Hello,

We sell toys and small gadgets online, and we want to add a ready-to-fly micro quadcopter with propeller guards. Buyers will mostly be first-time flyers in their own living rooms. We plan on 200,000 a year.

Returns worry us most. Toys like this come back because something broke in the post or in the first crash. It ships assembled in a mailer with a cavity of 80 x 80 x 35 mm. After a 1.5 m fall onto a hard floor, either way up, it must still fly. It should bump along a wall without stopping its rotors. The outer parts that break in a crash must be replaceable at home with bare hands. If a rotor is blocked, everything must stop within half a second.

Flying weight is 16 g at most, so that it does no harm when it hits someone. It flies indoors, in the dry. A beginner must be able to let go of the sticks and see it level itself, and must be able to tell nose from tail in a dim room.

It should hover for 4.5 minutes on a charge, drawing about 4.8 W at 3.7 V, and recharge within 45 minutes. Please use the USB charging lead that we already stock: it charges one lithium cell to 4.2 V at 0.2 A, through a two-pin PicoBlade plug at 1.25 mm pitch. Our 2.4 GHz handset is also fixed, and should control the aircraft at 25 m.

The aircraft, without handset and lead, should cost us no more than 7 US dollars landed. How and where it is made is up to you.

Regards,
Product manager, toys

# The design

**What 16 grams and a 1.5 m fall ask for**

I aim for 15 g, which leaves 1 g in hand.

- Hover: 15 / 4 = 3.75 g of thrust per rotor, or 4 g at the weight limit.
- Fall: 0.015 kg x 9.81 x 1.5 m = 0.22 J. Stopped in 6 mm, that is a mean force of 37 N.
- Upside down, the propeller hubs must not be what lands.

**1. Four rotors straight on their motors**

Each propeller is pressed on the 0.8 mm shaft of a 6 x 12 mm brushed coreless motor. A gear stage would add a gear pair and a second shaft to each rotor, against both the weight and the price. Steering comes from the four speeds alone. Equal hands sit on each diagonal, so the reaction torques cancel.

The motor runs at 65,000 rpm unloaded and stalls at 1.0 mN m. At 46,000 rpm it gives 1.0 x (1 - 46/65) = 0.29 mN m, which is what the propeller takes at full throttle, against 0.30 mN m rated. I estimate 5 g of thrust there. The motor's own bushes carry the shaft.

**2. Propellers sized by the cell**

They sweep 29.6 mm. The mailer would still hold an aircraft with 33 mm propellers. At equal speed, torque rises with about the fifth power of diameter, so the motor would settle near 0.38 mN m. At 0.53 mN m/A that is 0.72 A each and 2.9 A in all, and the cell gives 2.5 A steadily. The smaller propellers take 0.29 / 0.53 = 0.55 A each; I allow 0.6 A, or 2.4 A in all.

**3. The cell hangs between the motors**

The cell is a 3.7 V, 100 mAh pouch, 6 x 15 x 17.5 mm. On top of the board, under a 0.9 mm cover, it would reach 23.9 mm above the floor. The propeller discs come within 7.8 mm of the centre, over the cell's corners, and there the blades sweep down to about 23.5 mm. Below the board it lies beside the 12 mm cans and adds no height.

**4. The circuit board is the frame**

The alternative is a small central board with arms made only by the shells. All eight motor leads would then run in along the arms, and the four lamps would need wires too. An X-shaped FR4 board, 1.0 mm thick, reaches every motor. Its tracks replace that wiring, and it is stiffer than ABS. This serves the price, because the lamps need no hand soldering.

**5. Two shells clamp the board and hold the motors**

Both shells are ABS with walls of about 0.9 mm.

- *Canopy.* Each can goes up through a 6.5 mm hole in the board into a 6.1 mm seat, where three ribs at 5.95 mm grip it. Thrust pushes it against a lip.
- *Lower shell.* A three-ribbed cage steadies each can's foot. The cage's floor stays 0.2 mm clear, so the shell closes on the board and not on the motor.
- *Clamping.* Four 1.2 mm screws enter canopy spigots that end 0.2 mm short of the board's underside, so the screws clamp the board.
- *Pod tips.* The screws sit 7 mm inboard of the motors. A loop on the lower shell therefore clicks over a lug at each tip, to keep the shells from opening there in a crash.

**6. One guard that also stands upside down**

Four complete hoops of this size, even merged where they touch, would need motors 37.4 mm apart. Joining four open lobes into one hoop allows 32 mm, and shorter arms.

Each lobe tilts up by 9 degrees. Flat, its top would lie at 25.4 mm, below the hub tips at 25.8 mm. Tilted, its corners reach 28.3 mm, and the overturned aircraft rests on them. In the full fall the guard alone would still let the hubs land: 37 N puts 4.6 N on each of its eight struts, or 4.6 x 13 / 0.12 = 500 MPa at their roots, and they fold. The canopy's crown therefore rises between the propellers to 28 mm, which is 2.2 mm beyond the hub tips, for about 0.2 g. It clears the blade tips by about 2.7 mm. It gives less than 6 mm, so it takes more than 37 N, and in a fall tilted by more than about 6 degrees a hub can still land before it. That tilted fall stays open: I must work out what a hub, its shaft and the can's seat bear, and raise the crown or stiffen the guard if that is too little. A drop test, flat and tilted, must then show that the crown holds and the rotors still turn. The nearest strut clears the blade tips by about 2 mm.

The guard is PA6, which bends in a bump. Open rings click onto the canopy's collars.

**7. Skids that may break**

Two splayed PA6 skids stand 29 mm apart. The centre of mass is about 14.5 mm up, so the aircraft tips sideways at about 45 degrees. With upright legs under the posts it would tip at 33 degrees.

In the full fall, one skid may take 37 N, or 18.5 N a leg. At the 1.7 mm section of a front leg that is 18.5 x 4.3 / 0.48 = 166 MPa, more than nylon bears. The skid gives way, and what is left of it under the posts, 4.7 mm above the floor, passes the rest into the lower shell. With the skids pulled off, the aircraft stands on the feet of the motor cages and can fly on. Split pegs let a hand change the skid.

**Bought parts**

- Two clockwise and two anticlockwise motors
- Cell with protection board
- Slide switch with 1.5 mm travel, and the two-pin PicoBlade socket
- Two red lamps for the nose and two blue for the tail
- Four tapping screws, 1.2 x 3.5 mm

The board carries a gyro and accelerometer for self-levelling, and a 2.4 GHz radio.

**Wires and current**

Each motor has two 0.55 mm leads. They climb beside the can and are soldered under the arm, without plugs. The cell's leads are 20 mm long, so that they can be soldered with the cell lying beside the board. The antenna wire is folded under the canopy.

One blocked motor raises the current to 1.95 + 3 x 0.6 = 3.75 A. The cell bears 5 A for 10 s. The controller reads the current and stops all four motors after 0.1 s. The slide switch cuts everything.

**Making 200,000 a year**

- Canopy: injection moulded, three-plate mould, pin gate hidden in a dimple on the crown.
- Lower shell: injection moulded, with two slides for the tub's end windows.
- Guard: injection moulded, with a parting that follows the tilted lobes; conditioned in water before fitting.
- Skids and propellers: injection moulded, left and right, clockwise and anticlockwise.
- Board: four layers, routed and reflowed.
- Foam pad: die cut from self-adhesive strip.

Moulded faces have about 1 degree of draft, less on fits such as the pegs. The guard's catch windows in the collars are formed by steel shutting on steel at 5 degrees, which saves slides.

**Assembly**

1. Fit lamps, switch, socket and antenna to the board.
2. Lay the board on the spigots of the upturned canopy, held in a nest with a hole for its crown.
3. Press in the motors, leads toward the arms, and solder them.
4. Solder the cell's leads, stick on the foam pad, and fold the cell onto it.
5. Click on the lower shell and drive the screws.
6. Press the guard on from above, then the propellers.
7. Click in the skids.

**Service**

Propellers, guard and skids are meant to come off without tools. The propellers must come off before the guard. Pulling the skids frees the way to the screws. A worn motor needs soldering, so it is not a job for the customer.

**Check against the brief**

| Target | Verdict |
|---|---|
| Mailer, 80 x 80 x 35 mm | Met: 70.1 x 70.1 x 28.3 mm. Surviving the post: to be tested in the mailer |
| 16 g | Not shown: about 15 g, estimated from the parts, leaves too little in hand for an estimate. A complete aircraft must be weighed, and the mouldings lightened if it exceeds 16 g |
| Flies after a 1.5 m fall | Not shown: the skids may break, the guard may fold, and in a tilted fall a hub can land first. To be worked out as in section 6, then tested flat and tilted |
| Bumps along a wall | To be tested |
| Outer parts changed by hand | Propellers, guard and skids: to be tested for pull-off force. Shells: missed, as they need a screwdriver, and the canopy holds the motors. Question to the buyer: may a cracked shell be a workshop repair, or must it change by hand, at more weight and cost? |
| Blocked rotor stops all in 0.5 s | To be tested; set to 0.1 s |
| Levels itself | To be tested |
| Nose told from tail | To be tested: red in front, blue behind, but the lamps sit under the board and are hidden from straight above |
| 4.5 min at 4.8 W | To be tested: 3.7 x 0.1 / 4.8 = 0.077 h, or 4.6 min |
| Recharge in 45 min | To be tested; 0.1 / 0.2 = 30 min plus the taper |
| Supplied lead | To be tested: the socket, voltage and current match, but the lead's polarity must be checked |
| 25 m control | To be tested; the antenna is folded, and the handset's radio protocol must be asked of the buyer |
| 7 dollars | Not costed; served by direct drive, the board as frame, and moulded clips |

**Weak spots that stay open**

- Flight time has almost no reserve: it uses the cell's whole charge. If the test falls short, a larger cell must fit within the 16 g.
- Thrust is an estimate. At 5 g per rotor, the margin over 15 g is 20 / 15 = 1.33. It must be measured on a stand, and the motor or propeller changed if it lifts less.
- At its corners the hoop passes about 2 mm above the blades' highest sweep. A wall meets the hoop first, but a thin edge or a finger can get in between the struts. A finger can also reach the blades from above, through the open hoop, so closer struts would not keep it out. The pack and the leaflet must therefore warn buyers to keep fingers, hair and eyes away from turning propellers. A warning alone doesn't settle it: a blade's blow on a finger must be tested before release, and the guard needs a grille if it injures.
- The shell's loops spring 0.3 mm on short ABS legs. They are meant to be closed once, and opened rarely. Their strain has yet to be worked out, and the legs lengthened if ABS doesn't bear it.

design.py (build123d, millimetres) builds the pieces and their assembly, and ends with product, the parts list, where each made piece names the folder of its shop programs. Its other words: bodies: what moves as one, the first standing still; joins: how the copies of a body hold; joints: a tree, each at 0 in the pose drawn; holds_by: the pair that keeps a setting, or hand, or load; flexible: thin and springy; stops: copies that meet at the end of a range; cables: drawn only; order: each copy with the way it comes from, and how far; show: about six seconds of the product at work; yearly: how many are made in a year; spec: the ratings, loads, sizes and flows of such a product; drives: what moves each axis; balances: it walks, flies, swims or balances. Part 1 of 2:

FILE: design.py
"""Pocket quadcopter with propeller guard and skids. The nose points to -y; the aircraft's left is +x."""
import functools
import math

from build123d import *


# Layout
HALF = 16  # motor axes from the centre, in x and in y
ARM = HALF * math.sqrt(2)
DIAGONALS = (-45, 225, 135, 45)  # front left, front right, rear right, rear left
BLADE_ANGLES = (55, -30, 50, -35)
BOARD_Z, BOARD_T = 16, 1.0
DECK_Z = BOARD_Z + BOARD_T
WAIST, SIDE_R = 10.7, 17.5  # the board's hollow sides: nearest to the centre, radius
POD_R = 4.7
NECK_R, NECK_AT = 2.5, (-5.05, 5.15)  # the blend between pod and arm: radius, centre from the motor's axis
WALL = 0.9  # the thinnest that ABS fills over a whole shell
DRAFT, SHUT_OFF = 1, 5  # on plastic, and where steel shuts on steel

# Motor: coreless 6 x 12
MOTOR_D, MOTOR_L, MOTOR_NOSE_D = 6, 12, 2.2
SHAFT_D, SHAFT_OUT = 0.8, 4
CAP_D, CAP_H, CAP_DISH = 5.7, 0.5, 0.4  # the brush cap stands out of the can, and is dished
CRIMP_W, CRIMP_H = 0.9, 0.6  # the can's rim is crimped into the cap
MOTOR_Z = 20.4  # front face of the can
MOTOR_HOLE_D = 6.5  # in the board
LEAD_D, LEAD_PITCH = 0.55, 2.4  # AWG 32

# Screws
SCREW_D, SCREW_L, SCREW_HEAD_D, SCREW_HEAD_H = 1.2, 3.5, 2.3, 1.0
SCREW_AT = 15.6  # along the diagonal
PILOT_D, PILOT_H = 0.95, 2.2
SPIGOT_D, SPIGOT_HOLE_D, BOSS_D = 2.4, 2.7, 3.2
SPIGOT_H = BOARD_T - 0.2  # short of the board's underside, so that the screws clamp the board
WELL_D, CLEAR_D = 2.5, 1.4
WELL_BOSS_D, WELL_BOSS_DEPTH = 4.2, 3.7

# Canopy, heights from the board's top
SHOULDER_H, COLLAR_H, COLLAR_R = 2.6, 4.7, 3.8
COLLAR_HOLE_D, COLLAR_ROOT_R, COLLAR_BLEND_R = 4.2, 0.25, 0.8
CATCH_ANGLE, CATCH_W, CATCH_H = 122, 1.2, 0.95  # two windows in the collar, under the guard's ring
SEAT_D, GRIP_D, CRUSH_R = 6.1, 5.95, 0.2  # three crush ribs in the seat grip the can by 0.05
LUG_R, LUG_H, LUG_NOSE_R, LUG_SLOPE = 5.15, 0.6, 2.2, 15  # its top slopes to the nose, over which the loop's bar drops in
ARM_TOP = 3.1
FLANK = [(0, (10.6, 2.9, 2.35)), (1.6, (9.3, 2.4, 2.05)), (ARM_TOP, (7.4, 1.65, 1.5))]  # height: waist, half widths at the screw and at the pod
CROWN = [(0, 5.0), (5, 4.85), (9, 4.35), (11, 3.85), (13, 3.1)]  # radius, height
PEAK_R, PEAK_FOOT, PEAK_TOP, PEAK_DRAFT = 5.2, 4.5, 11, 3  # the crown's raised middle, higher than the propeller hubs
PEAK_BLEND_R, PEAK_BROW_R = 1.2, 0.8
CHEEK = [(0, 10.7, 4.5), (2.4, 10.1, 4.3), (5.2, 8.4, 3.8)]  # height, distance from the centre, half width
TONGUE_ROOT, TONGUE_TIP = (10.2, 1.7), (12.5, 0.9)  # along the diagonal, half width
RECESS_AT, RECESS_L, RECESS_W, RECESS_DEPTH = 15.8, 3.8, 2.0, 0.3
VENT_W, VENT_IN, VENT_SILL = 3.0, 8.7, 2.0
DIMPLE_D, DIMPLE_DEPTH = 1.2, 0.15
BROW_R = 0.45
FACET_FROM, FACET_SLOPE = (4.6, 4.9), 8.5  # the flat that falls toward the socket: y and height, degrees

# Lower shell, depths from the board's underside
CHANNEL = [(0, 0.1), (1.9, 0.25), (3.0, 0.7), (3.5, 1.3)]  # depth, inset from the board's edge
CUP = [(4.69, 0), (4.63, 1.6), (4.5, 3.2)]  # radius, depth
CAGE_BORE_R, GALLERY_R, GALLERY_DEPTH = 3.05, 3.68, 2.0  # only the three ribs come close to the can; a lead passes anywhere between them
CHUTE = [(0, 3.5, 4.95, 0.7), (WELL_BOSS_DEPTH + 0.1, 2.3, 4.3, 0.8)]  # the leads' funnel on the arm's side: depth, width, reach from the motor's axis, corner
RIB_W, RIB_R, RIB_EDGE_R, SPOKE_W = 2.3, 4.05, 0.6, 1.6
SEAT_DEPTH = BOARD_Z - MOTOR_Z + MOTOR_L + 0.2  # the can has end play over the cage's floor
FLOOR_DISH = 0.3  # the leads cross the floor under the brush cap
BELLY, CAGE_DEPTH = 8.8, 9.0
FOOT_D, FOOT_DEPTH = 1.6, 10
LEAD_ANGLE = 280  # where the front left motor's plus lead climbs the can
LOOP_R, LOOP_T, LOOP_H, LOOP_ROOT = 4.85, 0.95, 2.85, 3.15  # as thick as ABS needs to fill it
LOOP_PLAY = 0.2  # over the lug: the bar dips while it is sprung out, and the board's thickness varies
LOOP_W, LOOP_ANGLE, LOOP_EYE_W, LOOP_EYE_H = 7.6, 49, 5.3, BOARD_T + LUG_H + LOOP_PLAY
LOOP_SLOT, LOOP_SLOT_FROM, LOOP_SLOT_ANGLE, LOOP_CROOK_R = 1.9, 2.3, 56, 0.45  # the cup is notched behind each leg, which springs from this depth
LAMP_AT, LAMP_W, LAMP_DEPTH = 3.9, 2.8, 0.9
TUB_W, TUB_L, TUB_WALL = 18.4, 20.2, 0.95
PANEL_TOP, PANEL_FOOT = (4.2, 10.75), (3.3, 10.45)  # half width, distance from the centre
WINDOW_W, WINDOW_H, WINDOW_DEPTH = 2.4, 2.8, 4.4
FLOOR_SLOT_W, FLOOR_SLOT_L, FLOOR_SLOT_PITCH = 3, 11, 5
POST_X, POST_Y, POST_W, POST_L, POST_DEPTH = 9.4, 8.1, 2.9, 4.2, 9.1
PEG_Y, PEG_W, PEG_L, PEG_PLAY = 8.0, 1.0, 2.0, 0.04  # a skid's peg, tapered like its hole in the post
PEG_H = POST_DEPTH - CHANNEL[-1][0] + WALL
PRONG_L, PRONG_GAP, PRONG_HEAD = 2.8, (0.55, 0.9), 1.2  # the peg is split: free length, gap at root and tip, length over the post
PEG_BARB, PEG_RAMP = 0.35, 55  # both prongs hook over the post's top, on ramps that let a hand pull the skid off
SWITCH_SLOT_W, SWITCH_SLOT_H = 7.4, 1.7
SOLDER_W, SOLDER_H = 8.7, 0.3  # relief for the switch's soldered feet

# Guard, heights from the collar's shoulder
RING_R, RING_H, RING_GAP, RING_END_R = 4.7, 1.9, 66, 0.5
RING_BORE_R = COLLAR_R - 0.1  # sprung on the collar
TOOTH_W, TOOTH_OUT = 0.9, 0.35  # in the collar's windows, sloped 45 degrees above and below
TOOTH_Z = CATCH_H - TOOTH_OUT - 0.1
HOOP_R, HOOP_W, HOOP_H = 18.7, 0.9, 1.3
HOOP_Z, HOOP_TILT, HOOP_SPAN = 5.1, 9, 100.5  # each lobe tilts up to its corner, and runs so far to either side
STRUT = [(4.2, RING_H / 2), (15.7, RING_H / 2), (17.7, 4.1), (18.0, 7.9)]  # radius, height
STRUT_W, STRUT_T, STRUT_BEND_R, STRUT_ANGLE = 1.25, 1.0, 0.8, 28.5
FLARE = [(17.9, 6.1, 0.6, 0.9), (18.35, 7.6, 0.8, 2.6)]  # a strut blends into the hoop: radius, height, thickness, width

# Propeller, heights from the hub's foot
PROP_Z = 21.2
HUB_D, HUB_BULGE_D, HUB_H, BLADE_Z = 2.7, 2.9, 4.7, 2.8
HUB_DIMPLE_D, HUB_DIMPLE_DEPTH = 0.9, 0.2  # hides the gate's scar
BORE_D, BORE_GRIP_D = 0.86, 0.72  # three flats in the bore crush on the 0.8 shaft
BLADE = [(0.7, 2.2, 30, 0.7), (2.5, 3.0, 28, 0.65), (5, 4.0, 23, 0.6), (7.5, 4.4, 19, 0.6), (10, 4.2, 16, 0.6),
         (12, 3.6, 14, 0.55), (13.5, 2.9, 12, 0.5), (14.4, 1.9, 11, 0.45), (14.8, 0.8, 11, 0.35)]  # radius, chord, pitch angle, thickness
CAMBER = 0.07  # of the chord

# Skids, heights from the floor
SKID_TOP = BOARD_Z - POST_DEPTH
SKID_T = 1.35
SKID_X, ANKLE_Z = 14.5, 1.5
KNEE_X, KNEE_Y, KNEE_Z = 9.6, 8.8, 5.8
KNEE_D, LEG_D, LEG_BLEND, TOE_IN = 2.1, 1.7, 0.45, 3  # a leg thickens into its pad over this part of its length
TOE_Y, HEEL_Y = -15.4, 12.2
ARCH = [(-9, 0), (-6.6, 2.0), (1.6, 2.0), (4.2, 0)]  # y, rise of the runner
PAD_W, PAD_L, PAD_H = 2.8, 4.0, 1.9
RAIL_D = 1.1  # keeps the two pegs at their pitch

# Cell, pad, switch and socket
CELL_T, CELL_W, CELL_L = 6, 15, 16  # the bare 601516 pouch
CELL_END_W, CELL_END_L, CELL_END_T = 12, 1.5, 4  # its taped protection board, at the front, adds to that length
CELL_Z = BOARD_Z - BELLY + WALL
FOAM_W, FOAM_L, FOAM_T, FOAM_R, FOAM_Y = 5, 10, 2.5, 0.5, 0.8  # drawn free; the cell squeezes it to 1.9
SWITCH_Y, SWITCH_W, SWITCH_L, SWITCH_H, SWITCH_PEGS = 9.15, 6.7, 2.6, 1.4, 3  # MSK-12 / PCM12 slide switch
SLIDER_W, SLIDER_OUT, SLIDER_T, SWITCH_TRAVEL = 1.3, 1.5, 1.0, 1.5
SOCKET_Y, SOCKET_W, SOCKET_L, SOCKET_H, SOCKET_PITCH = 10, 4.25, 5.5, 3.4, 1.25  # 1.25 mm PicoBlade charging socket
SOCKET_PIN_Y = SOCKET_Y - 4.45
LED_L, LED_W, LED_H = 1.0, 0.5, 0.45  # 0402

# Where the wires are soldered to the board
MOTOR_PAD = (-4.15, 1.0)  # from the motor's axis, x outward
CELL_PAD = (3.7, 3.2)  # on the underside
ANTENNA_PAD = (7.9, -1.0)

UP = (Align.CENTER, Align.CENTER, Align.MIN)
DOWN = (Align.CENTER, Align.CENTER, Align.MAX)


def polar(r, angle):
    return r * math.cos(math.radians(angle)), r * math.sin(math.radians(angle))


def turned(point, angle):
    """A point turned about z."""
    c, s = polar(1, angle)
    return (point[0] * c - point[1] * s, point[0] * s + point[1] * c, *point[2:])


def lean(height, angle=DRAFT):
    """How far a drafted face moves over a height."""
    return height * math.tan(math.radians(angle))


def pods(z=0):
    """The four motor axes, each with its x pointing outward."""
    return [Location((*polar(ARM, a), z), a) for a in DIAGONALS]


def crush_ribs(entry, end, angle=0):
    """Three ribs round a motor can, each with a lead-in at the height where the can enters."""
    lead = math.copysign(0.6, end - entry)
    with BuildPart() as rib:
        with BuildSketch(Plane.XZ):
            Polygon((0, entry), (0.05, entry), (CRUSH_R, entry + lead), (CRUSH_R, end), (0, end), align=None)
        revolve(axis=Axis.Z)
    with BuildPart() as ribs:
        with PolarLocations(GRIP_D / 2 + CRUSH_R, 3, angle):
            add(rib.part)
    return ribs.part


def cross(z, inset):
    """The board's four arms as far as the motor axes, drawn in from its edge."""
    with BuildSketch(Plane.XY.offset(z)) as outline:
        Rectangle(2 * (ARM - 1.5), 2 * (ARM - 1.5), rotation=45)
        Rectangle(2 * (HALF + 1), 2 * (HALF + 1), mode=Mode.INTERSECT)
        with PolarLocations(WAIST + SIDE_R, 4):
            Circle(SIDE_R + inset, mode=Mode.SUBTRACT)
    return outline.sketch


def neck(height, inset):
    """The blends between a pod and its arm, which fade away from the board's face."""
    with BuildPart() as piece:
        with BuildSketch():
            with Locations((NECK_AT[0] - 0.3, 0)):
                Rectangle(2, 6.4, align=(Align.MIN, Align.CENTER))
        extrude(amount=height)
        for side in (-1, 1):
            for z, grow in ((0, inset), (height, inset + 0.85)):
                with BuildSketch(Plane.XY.offset(z)):
                    with Locations((NECK_AT[0], side * NECK_AT[1])):
                        Circle(NECK_R + grow)
            loft(mode=Mode.SUBTRACT)
    return piece.part


def flanks(z, widths, inset=0):
    """The canopy's four arms at one height."""
    waist, at_screw, at_pod = (w - inset for w in widths)
    half = [turned((ARM - 1.5, at_pod), 45), turned((SCREW_AT, at_screw), 45)]
    side = [*half, (0, waist), *((-x, y) for x, y in half[::-1])]
    with BuildSketch(Plane.XY.offset(z)) as outline:
        with BuildLine():
            for a in range(0, 360, 90):
                Spline(*(turned(p, a) for p in side))
                Line(turned(side[-1], a), turned(side[0], a + 90))
        make_face()
    return outline.sketch


def shield(z, far, half, inset=0):
    """The crown's outline at one height: four cheeks, and a tongue over each arm."""
    grow = 0.1 * (ARM_TOP - z) - inset
    corner = (half - inset, far - inset + (half - inset) ** 2 / (2 * SIDE_R) * (1 - z / 8))
    root = turned((TONGUE_ROOT[0] + grow, TONGUE_ROOT[1] + grow), 45)
    tip = turned((TONGUE_TIP[0] + grow, max(TONGUE_TIP[1] + grow, 0.5)), 45)
    armpit = (corner[0] + 0.5, root[1] - 0.2)
    with BuildSketch(Plane.XY.offset(z)) as outline:
        with BuildLine():
            for a in range(0, 360, 90):
                ThreePointArc(*(turned(p, a) for p in ((-corner[0], corner[1]), (0, far - inset), corner)))
                chain = [corner, armpit, root, tip]
                Polyline(*(turned(p, a) for p in chain + [(y, x) for x, y in chain[::-1]]))
        make_face()
    return outline.sketch


def dome(drop=0):
    with BuildPart() as piece:
        with BuildSketch(Plane.XZ.rotated((0, 0, 20))):
            with BuildLine():
                top = Spline(*((r, z - drop) for r, z in CROWN), (15, 2.1 - drop), tangents=((1, 0), (1, -0.55)))
                Polyline(top @ 1, (15, -2), (0, -2), top @ 0)
            make_face()
        revolve(axis=Axis.Z)
    return piece.part


def facet(drop=0):
    """All that lies above the crown's rear flat."""
    with BuildPart() as piece:
        with Locations(Location((0, FACET_FROM[0], FACET_FROM[1] - drop), (-FACET_SLOPE, 0, 0))):
            Box(2 * WAIST, 2 * WAIST, 2, align=UP)
    return piece.part


@functools.cache
def canopy_skin():
    with BuildPart() as skin:
        loft([shield(*row) for row in CHEEK])
        add(dome(), mode=Mode.INTERSECT)
        fillet(skin.faces().filter_by(GeomType.REVOLUTION)[0].edges().filter_by(lambda e: math.hypot(e.center().X, e.center().Y) > 8), BROW_R)
        add(facet(), mode=Mode.SUBTRACT)
        add(peak())
        loft([flanks(*row) for row in FLANK])
        with Locations(*pods()):
            add(collar())
            add(lug())
            add(neck(SHOULDER_H - 0.2, 0.08))
    return skin.part


def peak(inset=0):
    """The crown's raised middle, which lands before the propeller hubs when the aircraft falls upside down."""
    r, foot, top = PEAK_R - inset, PEAK_FOOT - inset, PEAK_TOP - inset
    skirt = r + PEAK_BLEND_R + 0.1
    with BuildPart() as piece:
        with BuildSketch(Plane.XZ) as profile:
            Polygon((0, foot - 1), (skirt, foot - 1), (skirt, foot), (r, foot), (r - lean(top - foot, PEAK_DRAFT), top), (0, top), align=None)
            fillet(profile.vertices().group_by(Axis.Y)[1].sort_by(Axis.X)[0], PEAK_BLEND_R)
            fillet(profile.vertices().group_by(Axis.Y)[-1].sort_by(Axis.X)[-1], PEAK_BROW_R)
        revolve(axis=Axis.Z)
    return piece.part


def collar():
    """A pod of the canopy, with the blend that rises to it from the arm's top."""
    with BuildPart() as piece:
        with BuildSketch(Plane.XZ.rotated((0, 0, 90))) as profile:
            Polygon((0, 0), (POD_R, 0), (POD_R - lean(SHOULDER_H), SHOULDER_H), (COLLAR_R, SHOULDER_H), (COLLAR_R - lean(COLLAR_H - SHOULDER_H), COLLAR_H), (0, COLLAR_H), align=None)
            fillet(profile.vertices().group_by(Axis.Y)[1].sort_by(Axis.X)[0], COLLAR_ROOT_R)
            fillet(profile.vertices().group_by(Axis.Y)[-1].sort_by(Axis.X)[-1], 0.45)
        revolve(axis=Axis.Z)
        with BuildSketch(Plane.XZ.rotated((0, 0, 162))):
            with Locations((COLLAR_R - 0.1 + COLLAR_BLEND_R, ARM_TOP - 0.05 + COLLAR_BLEND_R)):
                Rectangle(COLLAR_BLEND_R + 0.2, COLLAR_BLEND_R + 0.2, align=Align.MAX)
                Circle(COLLAR_BLEND_R, mode=Mode.SUBTRACT)
        revolve(axis=Axis.Z, revolution_arc=36)
    return piece.part


def lug():
    """The catch at a pod's tip, for the lower shell's loop."""
    with BuildPart() as piece:
        with BuildSketch(Plane.XZ.rotated((0, 0, 90))):
            Polygon((0, 0), (LOOP_R + 1, 0), (LOOP_R + 1, LUG_H - lean(1, LUG_SLOPE)), (0, LUG_H + lean(LOOP_R, LUG_SLOPE)), align=None)
        revolve(axis=Axis.Z)
        with Locations((LUG_R - LUG_NOSE_R, 0)):
            Cylinder(LUG_NOSE_R, SHOULDER_H, align=UP, mode=Mode.INTERSECT)
    return piece.part


def catch_groove():
    """A groove in the collar's bore that breaks out above the shoulder as a window; the steel in it shuts off on tapered faces."""
    top, reach = SHOULDER_H + CATCH_H, COLLAR_R + 0.01
    sill = reach + lean(CATCH_H, SHUT_OFF)
    with BuildPart() as piece:
        with BuildSketch(Plane.XZ.rotated((0, 0, 180))):
            Polygon((0, 0), (sill + lean(SHOULDER_H, DRAFT / 2), 0), (sill, SHOULDER_H), (reach, top), (0, top), align=None)
        revolve(axis=Axis.Z)
        with BuildSketch(Plane.YZ.offset(SEAT_D / 2 - 0.5)) as side:
            Trapezoid(CATCH_W + 2 * lean(top, SHUT_OFF), top, 90 - SHUT_OFF, align=(Align.CENTER, Align.MIN))
            fillet(side.vertices().group_by(Axis.Y)[-1], 0.15)
        extrude(amount=POD_R, mode=Mode.INTERSECT)
    return piece.part


def motor_seat():
    """The collar's bore, with its lead-in, its ribs, and the two grooves for the guard's teeth."""
    lip = MOTOR_Z - DECK_Z
    with BuildPart() as piece:
        with BuildSketch(Plane.XZ):
            Polygon((0, 0), (SEAT_D / 2 + 0.25, 0), (SEAT_D / 2 + 0.04, 0.35), (SEAT_D / 2, lip), (COLLAR_HOLE_D / 2, lip),
                    (COLLAR_HOLE_D / 2 - 0.05, COLLAR_H), (0, COLLAR_H), align=None)
        revolve(axis=Axis.Z)
        add(crush_ribs(0.9, lip, 60), mode=Mode.SUBTRACT)
        for side in (-1, 1):
            add(catch_groove(), rotation=(0, 0, side * CATCH_ANGLE))
    return piece.part


@functools.cache
def canopy_room():
    """All that is hollow under the canopy."""
    with BuildPart() as crown:
        loft([shield(*row, WALL) for row in CHEEK])
        add(dome(WALL), mode=Mode.INTERSECT)
        add(facet(WALL), mode=Mode.SUBTRACT)
    with BuildPart() as room:
        loft([flanks(0, FLANK[0][1], WALL + 0.1), flanks(ARM_TOP - WALL - 0.1, FLANK[1][1], WALL + 0.3)], ruled=True)
        with Locations(*pods()):
            Cylinder(SEAT_D / 2 + WALL + 0.1, ARM_TOP, align=UP, mode=Mode.SUBTRACT)
        with PolarLocations(SCREW_AT, 4, 45):
            Box(BOSS_D - 0.6, 7, ARM_TOP, align=UP, mode=Mode.SUBTRACT)
        add(crown.part)
        add(peak(WALL))
        with Locations(*pods()):
            add(motor_seat())
    return room.part


def vents():
    """Round-topped openings in the front and side cheeks."""
    with BuildPart() as piece:
        with BuildSketch(Plane.XY.offset(VENT_SILL)):
            with PolarLocations(VENT_IN + 2, 3, 180, 270):
                RectangleRounded(4, VENT_W, 1.0)
        extrude(amount=4, taper=-3)
    return piece.part


def socket_notch():
    with BuildPart() as piece:
        with BuildSketch(Plane.XZ.offset(-SOCKET_PIN_Y)):
            Trapezoid(SOCKET_W + 0.6, SOCKET_H + 0.2, 89, align=(Align.CENTER, Align.MIN))
        extrude(amount=-SOCKET_L - 1)
    return piece.part


def spigots():
    with BuildPart() as piece:
        with BuildSketch():
            with PolarLocations(SCREW_AT, 4, 45):
                Circle(SPIGOT_D / 2)
        extrude(amount=-SPIGOT_H, taper=DRAFT)
        chamfer(piece.edges().group_by(Axis.Z)[0], 0.15)
    return piece.part


def pilots():
    with BuildPart() as piece:
        with PolarLocations(SCREW_AT, 4, 45):
            with Locations((0, 0, -SPIGOT_H)):
                Cylinder(PILOT_D / 2, SPIGOT_H + PILOT_H, align=UP)
    return piece.part


@functools.cache
def canopy_outside():
    with BuildPart() as outside:
        add(canopy_skin())
        add(vents(), mode=Mode.SUBTRACT)
        with BuildSketch(Plane.XY.offset(ARM_TOP)):
            with PolarLocations(RECESS_AT, 4, 45):
                RectangleRounded(RECESS_L, RECESS_W, 0.5)
        extrude(amount=-RECESS_DEPTH, taper=10, mode=Mode.SUBTRACT)
        with Locations((0, 0, PEAK_TOP - DIMPLE_DEPTH)):
            Cone(DIMPLE_D / 2 - 0.2, DIMPLE_D / 2 + 0.2, 2 * DIMPLE_DEPTH, align=UP, mode=Mode.SUBTRACT)
    return outside.part


def make_canopy():
    with BuildPart() as canopy:
        add(canopy_outside())
        add(canopy_room(), mode=Mode.SUBTRACT)
        add(socket_notch(), mode=Mode.SUBTRACT)
        add(spigots())
        add(pilots(), mode=Mode.SUBTRACT)
    return canopy.part


def make_main_board():
    with BuildPart() as board:
        with BuildSketch() as outline:
            add(cross(0, 0))
            with Locations(*pods()):
                Circle(POD_R)
            fillet(outline.vertices().filter_by(lambda v: math.hypot(v.X, v.Y) < ARM), NECK_R)
            with Locations(*pods()):
                Circle(MOTOR_HOLE_D / 2, mode=Mode.SUBTRACT)
            with PolarLocations(SCREW_AT, 4, 45):
                Circle(SPIGOT_HOLE_D / 2, mode=Mode.SUBTRACT)
            with Locations((0, SWITCH_Y)):
                with GridLocations(SWITCH_PEGS, 0, 2, 1):
                    Circle(0.45, mode=Mode.SUBTRACT)
            with Locations((0, SOCKET_PIN_Y)):
                with GridLocations(SOCKET_PITCH, 0, 2, 1):
                    Circle(0.25, mode=Mode.SUBTRACT)
        extrude(amount=BOARD_T)
    return board.part


def loop_eye():
    """The opening in a loop, seen from the pod's axis and carried on down between its legs."""
    depth = LOOP_EYE_H + LOOP_ROOT
    with BuildPart() as piece:
        with BuildSketch(Plane.YZ) as eye:
            with Locations((0, LOOP_EYE_H)):
                Trapezoid(LOOP_EYE_W + 2 * lean(LOOP_ROOT, 3), depth, 87, align=(Align.CENTER, Align.MAX))
            fillet(eye.vertices().group_by(Axis.Y)[-1], 0.35)
        extrude(amount=2 * LOOP_R)
    return piece.part


def loop():
    """The loop at a pod's tip that clicks over the canopy's lug."""
    outer, root, half = LOOP_R + LOOP_T, CUP[2][0] - 0.4, LOOP_W / 2
    crook = LOOP_R - lean(LOOP_SLOT, SHUT_OFF)
    with BuildPart() as piece:
        with BuildSketch(Plane.XZ.rotated((0, 0, -LOOP_ANGLE))) as profile:
            Polygon((root, -LOOP_ROOT), (LOOP_R, -LOOP_ROOT), (outer - lean(LOOP_SLOT), -LOOP_SLOT), (outer, 0), (outer - lean(LOOP_H, DRAFT / 2), LOOP_H),
                    (LOOP_R + 0.38, LOOP_H), (LOOP_R + lean(LOOP_H, DRAFT / 2), LOOP_H - 0.55), (LOOP_R, 0), (crook, -LOOP_SLOT), (root, -LOOP_SLOT), align=None)
            fillet(profile.vertices().sort_by_distance((crook, -LOOP_SLOT))[0], LOOP_CROOK_R)
        revolve(axis=Axis.Z, revolution_arc=2 * LOOP_ANGLE)
        with BuildSketch(Plane.YZ) as outline:
            side = [(half - lean(LOOP_ROOT), -LOOP_ROOT), (half, 0), (half - lean(LOOP_H), LOOP_H)]
            Polygon(*side, *((-y, z) for y, z in side[::-1]), align=None)
            fillet(outline.vertices().group_by(Axis.Y)[-1], 1.0)
        extrude(amount=outer + 1, mode=Mode.INTERSECT)
        add(loop_eye(), mode=Mode.SUBTRACT)
    return piece.part


def loop_slots():
    """The notches in the cup that free the loop's legs."""
    with BuildPart() as piece:
        with BuildSketch(Plane.XZ.rotated((0, 0, -60))):
            Polygon((CAGE_BORE_R, 0), (CAGE_BORE_R, -LOOP_SLOT), (LOOP_R - lean(LOOP_SLOT, SHUT_OFF), -LOOP_SLOT), (LOOP_R, 0), align=None)
        revolve(axis=Axis.Z, revolution_arc=120)
        with BuildSketch():
            Polygon((0, 0), polar(2 * LOOP_R, -LOOP_SLOT_ANGLE), polar(2 * LOOP_R, LOOP_SLOT_ANGLE), align=None)
        extrude(amount=-LOOP_SLOT, taper=DRAFT, mode=Mode.INTERSECT)
        with BuildSketch():
            Rectangle(4 * LOOP_R, 2 * LOOP_SLOT_FROM)
        extrude(amount=-LOOP_SLOT, taper=-DRAFT, mode=Mode.SUBTRACT)
        add(loop(), mode=Mode.SUBTRACT)
    return piece.part


def cage():
    """A pod's cup, its three ribs and their floor, before the bore."""
    with BuildPart() as piece:
        with BuildSketch(Plane.XY.offset(-CUP[2][1] + 0.5)) as ribs:
            with PolarLocations(RIB_R / 2, 3):
                Rectangle(RIB_R + 1, RIB_W)
            Circle(RIB_R, mode=Mode.INTERSECT)
            fillet(ribs.vertices().filter_by(lambda v: math.hypot(v.X, v.Y) > CAGE_BORE_R), RIB_EDGE_R)
            Circle(CAGE_BORE_R - 0.5, mode=Mode.SUBTRACT)
        extrude(amount=CUP[2][1] - 0.5 - CAGE_DEPTH, taper=DRAFT)
        fillet(piece.edges().group_by(Axis.Z)[0].filter_by(lambda e: math.hypot(e.center().X, e.center().Y) > CAGE_BORE_R - 0.2), 0.35)
        with BuildSketch(Plane.XY.offset(-SEAT_DEPTH)):
            with PolarLocations(CAGE_BORE_R / 2, 3):
                Rectangle(CAGE_BORE_R, SPOKE_W)
        extrude(amount=SEAT_DEPTH - CAGE_DEPTH, taper=DRAFT)
        with Locations((0, 0, -FOOT_DEPTH)):
            Cone(FOOT_D / 2 - 0.15, FOOT_D / 2 - 0.05, FOOT_DEPTH - CAGE_DEPTH, align=UP)
        fillet(piece.edges().group_by(Axis.Z)[0], 0.4)
        with BuildSketch(Plane.XZ.rotated((0, 0, 180))):
            with BuildLine():
                bowl = ThreePointArc(*((r, -d) for r, d in CUP))
                Polyline(bowl @ 1, (0, -CUP[2][1]), (0, 0), bowl @ 0)
            make_face()
        revolve(axis=Axis.Z)
        add(loop())
        add(neck(-CHANNEL[2][0], 0.16))
    return piece.part


def cage_lands():
    """What the bore leaves of a cage's three ribs: each begins with a ramp under the gallery."""
    with BuildPart() as piece:
        with BuildSketch(Plane.XZ.rotated((0, 0, 60))):
            Polygon((CAGE_BORE_R + 0.03, -GALLERY_DEPTH - 0.8), (CAGE_BORE_R - 0.02, -SEAT_DEPTH), (GALLERY_R + 0.1, -SEAT_DEPTH), (GALLERY_R + 0.1, 0.1 - GALLERY_DEPTH), align=None)
        revolve(axis=Axis.Z)
        with BuildSketch(Plane.XY.offset(-SEAT_DEPTH)):
            with PolarLocations(0, 3):
                Polygon((2, -0.7), (4.5, -2.3), (4.5, 2.3), (2, 0.7), align=None)
        extrude(amount=SEAT_DEPTH, taper=DRAFT / 2, mode=Mode.INTERSECT)
    return piece.part


def cage_bore():
    """The can's bore with short ribs that steady its foot, the ways of its leads, and the notches for lamp and loop."""
    with BuildPart() as piece:
        with BuildSketch(Plane.XZ.rotated((0, 0, 60))):
            Polygon((0, 0), (0, -SEAT_DEPTH - FLOOR_DISH), (CAP_D / 2 - 0.6, -SEAT_DEPTH - FLOOR_DISH), (CAP_D / 2 - 0.4, -SEAT_DEPTH), (CAGE_BORE_R + 0.05, -SEAT_DEPTH),
                    (GALLERY_R - 0.04, -CUP[2][1] - 0.1), (GALLERY_R, 0), align=None)
        revolve(axis=Axis.Z)
        add(cage_lands(), mode=Mode.SUBTRACT)
        add(crush_ribs(2.2 - SEAT_DEPTH, -SEAT_DEPTH), mode=Mode.SUBTRACT)
        for depth, width, reach, corner in CHUTE:
            with BuildSketch(Plane.XY.offset(-depth)):
                with Locations((-reach, 0)):
                    RectangleRounded(reach - 1, width, corner, align=(Align.MIN, Align.CENTER))
        loft(ruled=True)
        with BuildSketch(Plane.YZ.offset(CAGE_BORE_R)):
            Trapezoid(LAMP_W, LAMP_DEPTH, 70, rotation=180, align=(Align.CENTER, Align.MIN))
        extrude(amount=POD_R - CAGE_BORE_R)
        add(loop_slots())
    return piece.part


def tub(inset, depth):
    """The cell's tub with the raised panels at its ends."""
    with BuildPart() as piece:
        for z, (half, far) in ((0, PANEL_TOP), (-depth, PANEL_FOOT)):
            with BuildSketch(Plane.XY.offset(z)):
                RectangleRounded(TUB_W - 2 * (inset + lean(-z)), TUB_L - 2 * (inset + lean(-z)), 1.2 - inset / 2)
                RectangleRounded(2 * (half - inset), 2 * (far - inset), 0.25)
        loft(ruled=True)
    return piece.part


def post(z0, grow0, z1, grow1):
    with BuildPart() as piece:
        for z, grow in ((z0, grow0), (z1, grow1)):
            with BuildSketch(Plane.XY.offset(z)):
                RectangleRounded(POST_W + grow, POST_L + grow, 0.9)
        loft()
    return piece.part


def well_boss():
    """The swelling under an arm, round its screw's well."""
    with BuildPart() as piece:
        Cone(WELL_BOSS_D / 2, WELL_BOSS_D / 2 + lean(WELL_BOSS_DEPTH), WELL_BOSS_DEPTH, align=DOWN)
        fillet(piece.edges().group_by(Axis.Z)[0], 0.45)
    return piece.part


def tub_room():
    """The cell's room, less the corner posts."""
    with BuildPart() as piece:
        add(tub(TUB_WALL, BELLY - WALL))
        with GridLocations(2 * POST_X, 2 * POST_Y, 2, 2):
            add(post(-BELLY, -0.05, WALL - CHANNEL[-1][0], -0.2), mode=Mode.SUBTRACT)
    return piece.part


@functools.cache
def shell_skin():
    with BuildPart() as skin:
        loft([cross(-depth, inset) for depth, inset in CHANNEL])
        add(tub(0, BELLY))
        with GridLocations(2 * POST_X, 2 * POST_Y, 2, 2):
            add(post(-POST_DEPTH, -0.06, -1, 0.1))
        with PolarLocations(SCREW_AT, 4, 45):
            add(well_boss())
        with Locations(*pods()):
            add(cage())
    return skin.part


@functools.cache
def shell_room():
    """All that is hollow in the lower shell, seen from the board."""
    with BuildPart() as room:
        loft([cross(0, WALL + 0.1), cross(WALL - CHANNEL[-1][0], WALL + 0.7)], ruled=True)
        Cylinder(SCREW_AT, 2 * BELLY, mode=Mode.INTERSECT)
        with PolarLocations(SCREW_AT, 4, 45):
            Box(WELL_D + 1.5, 8, BELLY, align=DOWN, mode=Mode.SUBTRACT)
        add(tub_room())
        with Locations(*pods()):
            add(cage_bore())
        with BuildSketch(Plane.XZ.offset(-SWITCH_Y + 1)):
            Trapezoid(SWITCH_SLOT_W, SWITCH_SLOT_H, 87, rotation=180, align=(Align.CENTER, Align.MIN))
            Trapezoid(SOLDER_W, SOLDER_H, 87, rotation=180, align=(Align.CENTER, Align.MIN))
        extrude(amount=-SWITCH_L - 1)
    return room.part


def tub_window(side):
    with BuildPart() as piece:
        for far, grow in ((PANEL_FOOT[1] - WALL - 0.5, 0), (PANEL_TOP[1] + 0.2, 0.15)):
            with BuildSketch(Plane.XZ.offset(-side * far)):
                with Locations((0, -WINDOW_DEPTH)):
                    RectangleRounded(WINDOW_W + grow, WINDOW_H + grow, 0.3)
        loft(ruled=True)
    return piece.part


@functools.cache
def shell_outside():
    with BuildPart() as outside:
        add(shell_skin())
        with BuildSketch(Plane.XY.offset(-BELLY)):
            with GridLocations(FLOOR_SLOT_PITCH, 0, 3, 1):
                SlotOverall(FLOOR_SLOT_L, FLOOR_SLOT_W, rotation=90)
        extrude(amount=WALL, taper=3, mode=Mode.SUBTRACT)
        with PolarLocations(SCREW_AT, 4, 45):
            with Locations((0, 0, -WALL)):
                Cone(WELL_D / 2 + 0.05, WELL_D / 2, CHANNEL[-1][0], align=DOWN, mode=Mode.SUBTRACT)
            Cylinder(CLEAR_D / 2, WALL, align=DOWN, mode=Mode.SUBTRACT)
        with BuildSketch(Plane.XY.offset(-POST_DEPTH)):
            with GridLocations(2 * POST_X, 2 * PEG_Y, 2, 2):
                Rectangle(PEG_W + 2 * PEG_PLAY, PEG_L + 2 * PEG_PLAY)
        extrude(amount=PEG_H, taper=DRAFT / 2, mode=Mode.SUBTRACT)
        with BuildSketch(Plane.XY.offset(-POST_DEPTH)):
            with GridLocations(2 * POST_X, 2 * PEG_Y, 2, 2):
                Rectangle(PEG_W + 0.5, PEG_L + 0.5)
        extrude(amount=0.5, taper=30, mode=Mode.SUBTRACT)
    return outside.part


def make_lower_shell():
    with BuildPart() as shell:
        add(shell_outside())
        add(shell_room(), mode=Mode.SUBTRACT)
        for side in (-1, 1):
            add(tub_window(side), mode=Mode.SUBTRACT)
    return shell.part


def lobe_plane(diagonal):
    """The tilted plane of one lobe of the hoop, about its motor axis."""
    out, up = polar(1, HOOP_TILT)
    return Plane((*polar(ARM, diagonal), HOOP_Z), x_dir=turned((out, 0, up), diagonal), z_dir=turned((-up, 0, out), diagonal))


def strut():
    with BuildPart() as piece:
        with BuildLine(Plane.XZ) as path:
            FilletPolyline(*STRUT, radius=STRUT_BEND_R)
        with BuildSketch(Plane.YZ.offset(STRUT[0][0])):
            with Locations((0, STRUT[0][1])):
                Ellipse(STRUT_T / 2, STRUT_W / 2, rotation=90)
        sweep(path=path.line)
        for radius, z, thick, width in FLARE:
            with BuildSketch(Plane.XY.offset(z)):
                with Locations((radius, 0)):
                    Ellipse(width / 2, thick / 2, rotation=90)
        loft()
    return piece.part


def clip_ring():
    """The open ring that grips a collar and clicks into its windows; a fingernail under it lifts it off."""
    ends, tip = 180 - RING_GAP / 2, RING_BORE_R - TOOTH_OUT
    with BuildPart() as piece:
        with BuildSketch(Plane.XZ.rotated((0, 0, -ends))) as profile:
            Polygon((RING_BORE_R + 0.3, 0), (RING_R, 0), (RING_R - 0.05, RING_H), (RING_BORE_R, RING_H), (RING_BORE_R, 0.35), align=None)
            fillet(profile.vertices().filter_by(lambda v: v.X > RING_R - 0.1), 0.25)
        revolve(axis=Axis.Z, revolution_arc=2 * ends)
        for side in (-1, 1):
            with BuildSketch(Plane.YZ.rotated((0, 0, side * ends))):
                with Locations((0, RING_H / 2)):
                    Rectangle(2 * RING_END_R, 2 * RING_H)
                    with Locations((-side * (RING_H + 0.02), 0)):
                        RectangleRounded(2 * RING_H, RING_H + 0.04, RING_END_R + 0.1, mode=Mode.SUBTRACT)
            extrude(amount=RING_R + 1, mode=Mode.SUBTRACT)
        with BuildSketch(*(Plane.XZ.rotated((0, 0, side * CATCH_ANGLE)) for side in (-1, 1))):
            Polygon((COLLAR_R + 0.05, 0), (COLLAR_R + 0.3, 0), (COLLAR_R + 0.3, CATCH_H), (RING_BORE_R, CATCH_H),
                    (tip, CATCH_H - TOOTH_OUT), (tip, TOOTH_Z), align=None)
        extrude(amount=TOOTH_W / 2, both=True)
    return piece.part


@functools.cache
def make_guard():
    lobes = [[lobe_plane(d).from_local_coords(polar(HOOP_R, a)) for a in (-HOOP_SPAN, 0, HOOP_SPAN)] for d in range(45, 360, 90)]
    with BuildPart() as guard:
        with BuildLine() as path:
            for lobe, following in zip(lobes, lobes[1:] + lobes[:1]):
                arc = ThreePointArc(*lobe)
                TangentArc(lobe[-1], following[0], tangent=arc % 1)
        start = path.wires()[0]
        with BuildSketch(Plane(start @ 0, x_dir=lobe_plane(45).z_dir, z_dir=start % 0)):
            Ellipse(HOOP_H / 2, HOOP_W / 2)
        sweep(path=start)
        with Locations(*pods()):
            add(clip_ring())
            for side in (-1, 1):
                add(strut(), rotation=(0, 0, side * STRUT_ANGLE))
    return guard.part


def blade_point(row, along, across, hand):
    """A point of a blade section: along the chord from -1 to 1, across the thickness from -1 to 1."""
    radius, chord, pitch, thick = row
    y, z = turned((along * chord / 2, CAMBER * chord * (1 - along ** 2) + across * thick / 2), pitch)
    return radius, hand * y, BLADE_Z + z


def propeller(hand):
    """hand: 1 turns anticlockwise seen from above, -1 clockwise."""
    with BuildPart() as blade:
        loft([Face(Wire([Edge.make_spline([Vector(blade_point(row, *polar(1, a), hand)) for a in range(-90, 270, 30)], periodic=True, parameters=list(range(13)))])) for row in BLADE])
    with BuildPart() as prop:
        with BuildSketch(Plane.YZ):
            with BuildLine():
                nose = Spline((HUB_BULGE_D / 2, BLADE_Z), (HUB_BULGE_D * 0.36, HUB_H - 0.6), (0, HUB_H), tangents=((0, 1), (-1, 0)))
                Polyline(nose @ 1, (0, 0), (HUB_D / 2, 0), nose @ 0)
            make_face()
        revolve(axis=Axis.Z)
        with PolarLocations(0, 2):
            add(blade.part)
        with BuildSketch():
            Circle(BORE_D / 2)
            RegularPolygon(BORE_GRIP_D / 2, 3, major_radius=False, mode=Mode.INTERSECT)
        extrude(amount=MOTOR_Z + SHAFT_OUT - PROP_Z, mode=Mode.SUBTRACT)
        with Locations((0, 0, HUB_H - HUB_DIMPLE_DEPTH)):
            Cone(HUB_DIMPLE_D / 2 - 0.05, HUB_DIMPLE_D / 2 + 0.1, 2 * HUB_DIMPLE_DEPTH, align=UP, mode=Mode.SUBTRACT)
        Cone(BORE_D / 2 + 0.15, BORE_GRIP_D / 2 - 0.02, 0.35, align=UP, mode=Mode.SUBTRACT)
    return prop.part


def make_propeller_cw():
    return propeller(-1)


def make_propeller_ccw():
    return propeller(1)


def skid_point(y, z):
    """A point of the skid's frame, which slopes outward down to the ankles and toes in."""
    return Vector(SKID_X + (KNEE_X - SKID_X) * max(z - ANKLE_Z, 0) / (KNEE_Z - ANKLE_Z) + y * math.tan(math.radians(TOE_IN)), y, z)


def skid_line():
    runner = [skid_point(y, SKID_T / 2 + rise) for y, rise in ((TOE_Y, 0), *ARCH, (HEEL_Y, 0))]
    return [Vector(KNEE_X, -KNEE_Y, KNEE_Z), skid_point(TOE_Y, ANKLE_Z), *runner, skid_point(HEEL_Y, ANKLE_Z), Vector(KNEE_X, KNEE_Y, KNEE_Z)]


def peg():
    """A split peg, from the top of its pad. It fills its hole up to the post's top, and its two barbs face apart."""
    half, top, rise = PEG_L / 2 - lean(PEG_H, DRAFT / 2), PEG_H + PRONG_HEAD, lean(PEG_BARB, 90 - PEG_RAMP)
    under = PEG_H - lean(PEG_PLAY, 90 - PEG_RAMP)
    side = [(PEG_L / 2, 0), (half, under), (half + PEG_BARB, under + rise), (half + PEG_BARB, under + rise + 0.15), (half - 0.15, top)]
    with BuildPart() as piece:
        with BuildSketch(Plane.YZ):
            Polygon(*side, *((-y, z) for y, z in side[::-1]), align=None)
            root = PEG_H - PRONG_L + PRONG_GAP[0] / 2
            Polygon((PRONG_GAP[0] / 2, root), (PRONG_GAP[1] / 2, top), (-PRONG_GAP[1] / 2, top), (-PRONG_GAP[0] / 2, root), align=None, mode=Mode.SUBTRACT)
            with Locations((0, root)):
                Circle(PRONG_GAP[0] / 2, mode=Mode.SUBTRACT)
        extrude(amount=PEG_W, both=True)
        with BuildSketch(Plane.XZ) as across:
            Trapezoid(PEG_W, top, 90 - DRAFT / 2, align=(Align.CENTER, Align.MIN))
            chamfer(across.vertices().group_by(Axis.Y)[-1], 0.2)
        extrude(amount=PEG_L, both=True, mode=Mode.INTERSECT)
    return piece.part


@functools.cache
def make_skid_left():
    points = skid_line()
    with BuildPart() as skid:
        for a, b in zip(points, points[1:]):
            knee, ankle = (b, a) if b is points[-1] else (a, b)
            leg = [(0, KNEE_D), (LEG_BLEND, LEG_D)] if knee.Z == KNEE_Z else [(0, SKID_T - 0.03)]
            for along, d in (*leg, (1, SKID_T - 0.03)):
                with BuildSketch(Plane(knee + (ankle - knee) * along, z_dir=ankle - knee)):
                    Circle(d / 2)
            loft()
        with Locations(*points[1:-1]):
            Sphere(SKID_T / 2, rotation=(0, 90, 0))
        with Locations(points[0], points[-1]):
            Sphere(KNEE_D / 2 + 0.02, rotation=(0, 90, 0))
        with BuildSketch(Plane.XY.offset(SKID_TOP)):
            with Locations((POST_X, -POST_Y), (POST_X, POST_Y)):
                RectangleRounded(PAD_W, PAD_L, 0.6)
        extrude(amount=-PAD_H)
        with Locations((POST_X, -PEG_Y, SKID_TOP), (POST_X, PEG_Y, SKID_TOP)):
            add(peg())
        with Locations((POST_X, 0, SKID_TOP - PAD_H / 2)):
            Cylinder(RAIL_D / 2, 2 * PEG_Y, rotation=(90, 0, 0))
    return skid.part


def make_skid_right():
    with BuildPart() as skid:
        add(mirror(make_skid_left(), Plane.YZ, mode=Mode.PRIVATE))
    return skid.part


def make_foam_pad():
    with BuildPart() as pad:
        with BuildSketch():
            RectangleRounded(FOAM_W, FOAM_L, FOAM_R)
        extrude(amount=FOAM_T)
    return pad.part


def make_motor_can():
    with BuildPart() as can:
        Cylinder(MOTOR_D / 2, MOTOR_L - CAP_H, align=DOWN)
        fillet(can.edges().group_by(Axis.Z)[-1], 0.4)
        with Locations((0, 0, CAP_H - MOTOR_L)):
            with PolarLocations(MOTOR_D / 2, 3, 70):
                Box(1, CRIMP_W, CRIMP_H, align=UP, mode=Mode.SUBTRACT)
        Cylinder(MOTOR_NOSE_D / 2, 0.5, align=UP)
        with Locations((0, 0, -MOTOR_L)):
            Cylinder(CAP_D / 2, CAP_H + CRIMP_H, align=UP)
            Cylinder(MOTOR_D / 2 - 0.5, CAP_DISH, align=UP, mode=Mode.SUBTRACT)
        with PolarLocations(0.3 * MOTOR_D, 3, 90):
            Hole(0.35, 0.6)  # vent dimples
        with Locations((0, 0, 0.5)):
            Hole(SHAFT_D / 2 + 0.03, MOTOR_L - 1.5)
    return can.part


def make_motor_shaft():
    with BuildPart() as shaft:
        with Locations((0, 0, SHAFT_OUT)):
            Cylinder(SHAFT_D / 2, SHAFT_OUT + MOTOR_L - 3, align=DOWN)
        chamfer(shaft.edges().group_by(Axis.Z)[-1], 0.1)
    return shaft.part


def make_cell_pouch():
    with BuildPart() as pouch:
        with Locations((0, CELL_END_L / 2)):
            Box(CELL_W, CELL_L, CELL_T, align=UP)
        fillet(pouch.edges().filter_by(Axis.Y), 1.5)
        fillet(pouch.faces().sort_by(Axis.Y)[-1].edges(), 0.6)
    return pouch.part


def make_cell_protection():
    with BuildPart() as end:
        with Locations((0, -CELL_L / 2, 0.4)):
            Box(CELL_END_W, CELL_END_L, CELL_END_T, align=UP)
        fillet(end.faces().sort_by(Axis.Y)[0].edges(), 0.5)
    return end.part


def make_switch_body():
    with BuildPart() as body:
        Box(SWITCH_W, SWITCH_L, SWITCH_H, align=DOWN)
        with Locations((0, SWITCH_L / 2, -SWITCH_H / 2)):
            Box(SLIDER_W + SWITCH_TRAVEL, SWITCH_L, SLIDER_T + 0.06, mode=Mode.SUBTRACT)
        with GridLocations(SWITCH_PEGS, 0, 2, 1):
            Cylinder(0.4, 0.5, align=UP)
    return body.part


def make_switch_slider():
    with BuildPart() as slider:
        with Locations((0, 0.03, -SWITCH_H / 2)):
            Box(SLIDER_W, SWITCH_L / 2 + SLIDER_OUT, SLIDER_T, align=(Align.CENTER, Align.MIN, Align.CENTER))
        chamfer(slider.edges().filter_by(Axis.Z).group_by(Axis.Y)[-1], 0.15)
    return slider.part


def make_charging_socket():
    with BuildPart() as socket:
        with Locations((0, -SOCKET_L / 2)):
            Box(SOCKET_W, SOCKET_L, SOCKET_H, align=UP)
        with Locations((0, 0, SOCKET_H / 2 + 0.1)):
            Box(SOCKET_W - 0.9, 6.4, SOCKET_H - 1.0, mode=Mode.SUBTRACT)
        with Locations((0, 0, 0.25)):
            Box(1.0, 5, 0.5, align=UP, mode=Mode.SUBTRACT)  # keyway
        with Locations((0, -2, SOCKET_H / 2 + 0.3)):
            with GridLocations(SOCKET_PITCH, 0, 2, 1):
                Box(0.3, 2.6, 0.5)
        with Locations((0, SOCKET_PIN_Y - SOCKET_Y)):
            with GridLocations(SOCKET_PITCH, 0, 2, 1):
                Cylinder(0.2, BOARD_T, align=DOWN)  # clipped flush, over the cell
    return socket.part


def make_led():
    with BuildPart() as led:
        Box(LED_W, LED_L, LED_H, align=DOWN)
        chamfer(led.edges().filter_by(Axis.X).group_by(Axis.Z)[0], 0.1)
    return led.part


def make_screw():
    with BuildPart() as screw:
        with BuildSketch(Plane.XZ):
            Polygon((0, -SCREW_L), (0.1, -SCREW_L), (SCREW_D / 2, 0.8 * SCREW_D - SCREW_L), (SCREW_D / 2, 0), (SCREW_HEAD_D / 2, 0),
                    (SCREW_HEAD_D / 2, 0.55), (0.75, SCREW_HEAD_H), (0, SCREW_HEAD_H), align=None)
        revolve(axis=Axis.Z)
        with Locations((0, 0, SCREW_HEAD_H)):
            Box(1.3, 0.3, 1.1, mode=Mode.SUBTRACT)
            Box(0.3, 1.3, 1.1, mode=Mode.SUBTRACT)
    return screw.part

if __name__ == "__main__":
    can, shaft, cw, ccw = make_motor_can(), make_motor_shaft(), make_propeller_cw(), make_propeller_ccw()
    led, screw = make_led(), make_screw()
    rotors = [Location((*polar(ARM, d), PROP_Z), a) for d, a in zip(DIAGONALS, BLADE_ANGLES)]
    lamps = [place * Pos(LAMP_AT, 0) for place in pods(BOARD_Z)]
    assembly = Compound(children=[
        Pos(0, 0, DECK_Z) * make_canopy(),  # Canopy-1
        Pos(0, 0, BOARD_Z) * make_main_board(),  # Main board-1
        Pos(0, 0, BOARD_Z) * make_lower_shell(),  # Lower shell-1
        Pos(0, 0, DECK_Z + SHOULDER_H) * make_guard(),  # Guard-1
        Location() * make_skid_left(),  # Skid left-1
        Location() * make_skid_right(),  # Skid right-1
        *[place * can for place in pods(MOTOR_Z)[0::2]],  # Motor can
        *[place * shaft for place in pods(MOTOR_Z)[0::2]],  # Motor shaft
        *[place * can for place in pods(MOTOR_Z)[1::2]],  # Motor can CCW
        *[place * shaft for place in pods(MOTOR_Z)[1::2]],  # Motor shaft CCW
        *[place * cw for place in rotors[0::2]],  # Propeller CW
        *[place * ccw for place in rotors[1::2]],  # Propeller CCW
        Pos(0, 0, CELL_Z) * make_cell_pouch(),  # Cell pouch-1
        Pos(0, 0, CELL_Z) * make_cell_protection(),  # Cell protection-1
        Pos(0, FOAM_Y, BOARD_Z - FOAM_T) * make_foam_pad(),  # Foam pad-1
        Pos(0, SWITCH_Y, BOARD_Z) * make_switch_body(),  # Switch body-1
        Pos(SWITCH_TRAVEL / 2, SWITCH_Y, BOARD_Z) * make_switch_slider(),  # Switch slider-1
        Pos(0, SOCKET_Y, DECK_Z) * make_charging_socket(),  # Charging socket-1
        *[place * led for place in lamps[:2]],  # Front LED
        *[place * led for place in lamps[2:]],  # Rear LED
        *[Location((*polar(SCREW_AT, d), BOARD_Z - WALL), (180, 0, 0)) * screw for d in DIAGONALS],  # Screw
    ])

ROTORS = ("front left rotor", "front right rotor", "rear right rotor", "rear left rotor")
PROPELLERS = ("Propeller CW-1", "Propeller CCW-1", "Propeller CW-2", "Propeller CCW-2")
CANS = ("Motor can-1", "Motor can CCW-1", "Motor can-2", "Motor can CCW-2")
SHAFTS = ("Motor shaft-1", "Motor shaft CCW-1", "Motor shaft-2", "Motor shaft CCW-2")
LEDS = ("Front LED-1", "Front LED-2", "Rear LED-1", "Rear LED-2")
MOTOR = "coreless motor 6 x 12, shaft 0.8, 3.7 V, 65000 rpm without load, 1.9 ohm, stall 1.0 mN m"
MOTOR_CW = f"{MOTOR}, clockwise seen on the shaft, red lead plus, blue minus"
MOTOR_CCW = f"{MOTOR}, anticlockwise seen on the shaft, white lead plus, black minus"
CELL = "lithium polymer pouch cell 601516, 3.7 V, 100 mAh, 25C, 50C for 10 s, 2C charge, with protection board (4.28 V, 2.75 V, 6 A), 6 x 15 x 17.5 overall"
SWITCH = "slide switch SPDT MSK-12, right angle, 1.5 mm travel"
BELOW, ABOVE = [0, 0, -1], [0, 0, 1]


def motor_lead(diagonal, finish, way):
    """A lead given about its motor's axis, x outward."""
    x, y = polar(ARM, diagonal)
    points = [(turned(p, diagonal), turned(d, diagonal)) for p, d in way]
    return {"d": LEAD_D, "finish": finish, "through": [["frame", [p[0] + x, p[1] + y, p[2]], list(d)] for p, d in points]}


def cell_lead(side, finish):
    """Across the protection board at the front, then back over the pouch beside the foam: 20 mm, to be soldered with the cell laid beside the board."""
    end, over, start = -CELL_L / 2 - 0.2 + side * 0.45, CELL_Z + CELL_T + 0.55, CELL_Z + 0.4 + CELL_END_T
    way = [((-4.5, end, start), (1, 0, 0.4)), ((0, end, start + 1), (1, 0, 0.2)), ((3.3, end + 0.3, over - 0.2), (0.8, 0.45, 0.35)), ((4.3, -5, over), (-0.1, 1, 0)),
           ((3.3, -1, over), (0, 1, 0)), ((*CELL_PAD, BOARD_Z), (0.1, 1, 0.5))]
    return {"d": 0.8, "finish": finish, "through": [["frame", [side * p[0], *p[1:]], [side * d[0], *d[1:]]] for p, d in way]}


CAP_Z, LEAD_R = MOTOR_Z - MOTOR_L + CAP_DISH, 3.33


def chute_way(side):
    """Round the can's rim, and up the funnel on the arm's side to a pad."""
    return [((-2.5, side * 0.5, CAP_Z - 0.9), (-1, 0, 0)), ((-LEAD_R - 0.05, side * 0.5, CAP_Z + 0.3), (0, 0, 1)), ((-LEAD_R, side * 0.5, 12.8), (0, 0, 1)),
            ((MOTOR_PAD[0], side * MOTOR_PAD[1], BOARD_Z), (-0.3, side * 0.2, 1))]


MINUS_WAY = [((-LEAD_PITCH / 2, 0, CAP_Z), (-0.8, 0.3, -1)), *chute_way(1)]
PLUS_WAY = [((LEAD_PITCH / 2, 0, CAP_Z), (-1, -0.4, -0.6)), ((-0.5, -0.5, CAP_Z - 0.45), (-1, 0, -0.05)), *chute_way(-1)]
SIDE_WAY = [((LEAD_PITCH / 2, 0, CAP_Z), (0, -1, -0.6)), ((*polar(2.6, 295), CAP_Z - 0.85), (-0.3, -1, 0)), ((*polar(LEAD_R + 0.1, LEAD_ANGLE), CAP_Z + 0.6), (0, 0, 1)),
            ((*polar(LEAD_R, LEAD_ANGLE), 13.0), (0, 0, 1)), ((*polar(LEAD_R, 252), 14.9), (*polar(1, 162), 0.2)), ((*polar(LEAD_R, 218), 15.1), (*polar(1, 128), 0.1)),
            ((MOTOR_PAD[0], -MOTOR_PAD[1], BOARD_Z), (-1, 0.4, 0.9))]

product = {
    "name": "Pocket quadcopter with propeller guard",
    "yearly": 200000,
    "pieces": {
        "Canopy": {"folder": "canopy", "material": "ABS", "finish": "black plastic"},
        "Main board": {"folder": "main_board", "material": "FR4", "finish": "#8c1c1c plastic"},
        "Lower shell": {"folder": "lower_shell", "material": "ABS", "finish": "white plastic"},
        "Guard": {"folder": "guard", "material": "PA6", "finish": "white plastic", "flexible": True},
        "Skid left": {"folder": "skid_left", "material": "PA6", "finish": "white plastic"},
        "Skid right": {"folder": "skid_right", "material": "PA6", "finish": "white plastic"},
        "Propeller CW": {"folder": "propeller_cw", "material": "PA6", "finish": "white plastic"},
        "Propeller CCW": {"folder": "propeller_ccw", "material": "PA6", "finish": "white plastic"},
        "Foam pad": {"folder": "foam_pad", "material": "foam", "finish": "black foam"},
        "Motor can": {"bought": MOTOR_CW, "material": "steel, nickel plated", "finish": "nickel", "grams": 1.33},
        "Motor shaft": {"bought": MOTOR_CW, "material": "stainless steel", "finish": "steel", "grams": 0.068},
        "Motor can CCW": {"bought": MOTOR_CCW, "material": "steel, nickel plated", "finish": "nickel", "grams": 1.33},
        "Motor shaft CCW": {"bought": MOTOR_CCW, "material": "stainless steel", "finish": "steel", "grams": 0.068},
        "Cell pouch": {"bought": CELL, "material": "foil pouch, lithium polymer", "finish": "silver foil", "grams": 2.5},
        "Cell protection": {"bought": CELL, "material": "circuit board under polyimide tape", "finish": "yellow tape", "grams": 0.25},
        "Switch body": {"bought": SWITCH, "material": "steel and PA46", "finish": "black plastic", "grams": 0.06},
        "Switch slider": {"bought": SWITCH, "material": "PA46", "finish": "#b89a5c plastic", "grams": 0.005},
        "Charging socket": {"bought": "socket PicoBlade 53048-0210, 2 pins at 1.25 mm, right angle, 1 A", "material": "PA66 and tinned bronze", "finish": "#dccba0 plastic", "grams": 0.07},
        "Front LED": {"bought": "LED 0402 red 20 mA", "material": "epoxy", "finish": "red plastic", "grams": 0.001},
        "Rear LED": {"bought": "LED 0402 blue 20 mA", "material": "epoxy", "finish": "blue plastic", "grams": 0.001},
        "Screw": {"bought": f"TAPPING {SCREW_D}x{SCREW_L}"},
    },
    "bodies": {"frame": ["Canopy-1"], **{rotor: [shaft, prop] for rotor, shaft, prop in zip(ROTORS, SHAFTS, PROPELLERS)}, "slider": ["Switch slider-1"]},
    "joins": [
        *[[can, shell, "press"] for can in CANS for shell in ("Canopy-1", "Lower shell-1")],
        *[[prop, shaft, "press"] for prop, shaft in zip(PROPELLERS, SHAFTS)],
        *[[part, "Main board-1", "solder"] for part in ("Switch body-1", "Charging socket-1", *LEDS)],
        ["Foam pad-1", "Main board-1", "glue"],  # the foam is self-adhesive
        ["Lower shell-1", "Canopy-1", "snap"],  # the loops hold the pods' tips; the screws hold the rest
        ["Guard-1", "Canopy-1", "snap"],
        *[[skid, "Lower shell-1", "snap"] for skid in ("Skid left-1", "Skid right-1")],  # a detent: each skid pulls off by hand, which frees the screws
    ],
    "joints": [
        *[{"name": rotor, "type": "hinge", "on": "frame", "moves": rotor, "at": [*polar(ARM, d), MOTOR_Z], "axis": ABOVE} for rotor, d in zip(ROTORS, DIAGONALS)],
        {"name": "power switch", "type": "slide", "on": "frame", "moves": "slider", "at": [SWITCH_TRAVEL / 2, SWITCH_Y + SWITCH_L / 4, BOARD_Z - SWITCH_H / 2], "axis": [-1, 0, 0],
         "range": [0, SWITCH_TRAVEL], "holds_by": ["Switch slider-1", "Switch body-1"]},
    ],
    "stops": [{"joint": "power switch", "at": at, "between": ["Switch slider-1", "Switch body-1"]} for at in (0, SWITCH_TRAVEL)],
    # 0.53 mN m/A: rated at 0.6 A, peak stalled at 1.95 A; the speed is that without load. At full throttle a propeller takes 0.29 mN m at 46000 rpm and lifts 5 g or more
    "drives": [{"joint": rotor, "by": [can, shaft], "rated": 0.0003, "peak": 0.001, "speed": 65000 * 6, "brake": False} for rotor, can, shaft in zip(ROTORS, CANS, SHAFTS)],
    "balances": True,
    # Rails
    #   BAT     the cell, 3.7 V (4.2 full), 2.5 A steady and 5 A for 10 s; its leads go to J2, and its current returns through the shunt R14
    #           It is charged at the socket J1 with 0.2 A (2C) to 4.2 V; the charger is in the USB plug of the charging lead
    #   VCC     BAT behind the P-channel MOSFET Q5, which the slide switch SW1 turns on: motors, LEDs and the regulator; off, it stops everything
    #   +2V8    regulator U4 from VCC, 40 mA: controller U1, gyro and accelerometer U2 (I2C), radio U3 (three-wire serial)
    # Loads
    #   motors 1 and 3 (clockwise), 2 and 4 (anticlockwise): low-side MOSFETs Q1 to Q4 (5.7 A) with flyback diodes, two leads each to the pads M1 to M4 under the arms
    #   each motor takes 0.6 A at full throttle and 1.95 A blocked: 2.4 A in all, and 3.8 A with one propeller blocked
    #   U1 reads the shunt: it ramps the motors up, cuts their pulses back above 2.5 A, and stops all four after 0.1 s of a blocked motor's current
    #   LEDs, 3 to 4 mA each: two controller pins, by tracks round the pods; antenna: a quarter-wave wire on the pad AE1
    "cables": [
        *[motor_lead(d, finish, way) for d, finish, way in zip(DIAGONALS, ("red pvc", "white pvc") * 2, (SIDE_WAY, *[PLUS_WAY] * 3))],
        *[motor_lead(d, finish, MINUS_WAY) for d, finish in zip(DIAGONALS, ("blue pvc", "black pvc") * 2)],
        cell_lead(-1, "red pvc"),
        cell_lead(1, "black pvc"),
        {"d": 0.6, "finish": "white pvc", "through": [["frame", [*ANTENNA_PAD, DECK_Z], ABOVE], ["frame", [5, -3.5, 19.6], [-1, -0.3, 0]], ["frame", [-4.5, -4, 19.6], [-1, 0.2, 0]],
                                                      ["frame", [-6.5, -1, 19.6], [0, 1, 0]], ["frame", [-3.5, 2, 19.6], [1, 0, 0]], ["frame", [3.5, 2, 19.6], [1, 0, 0]]]},
    ],
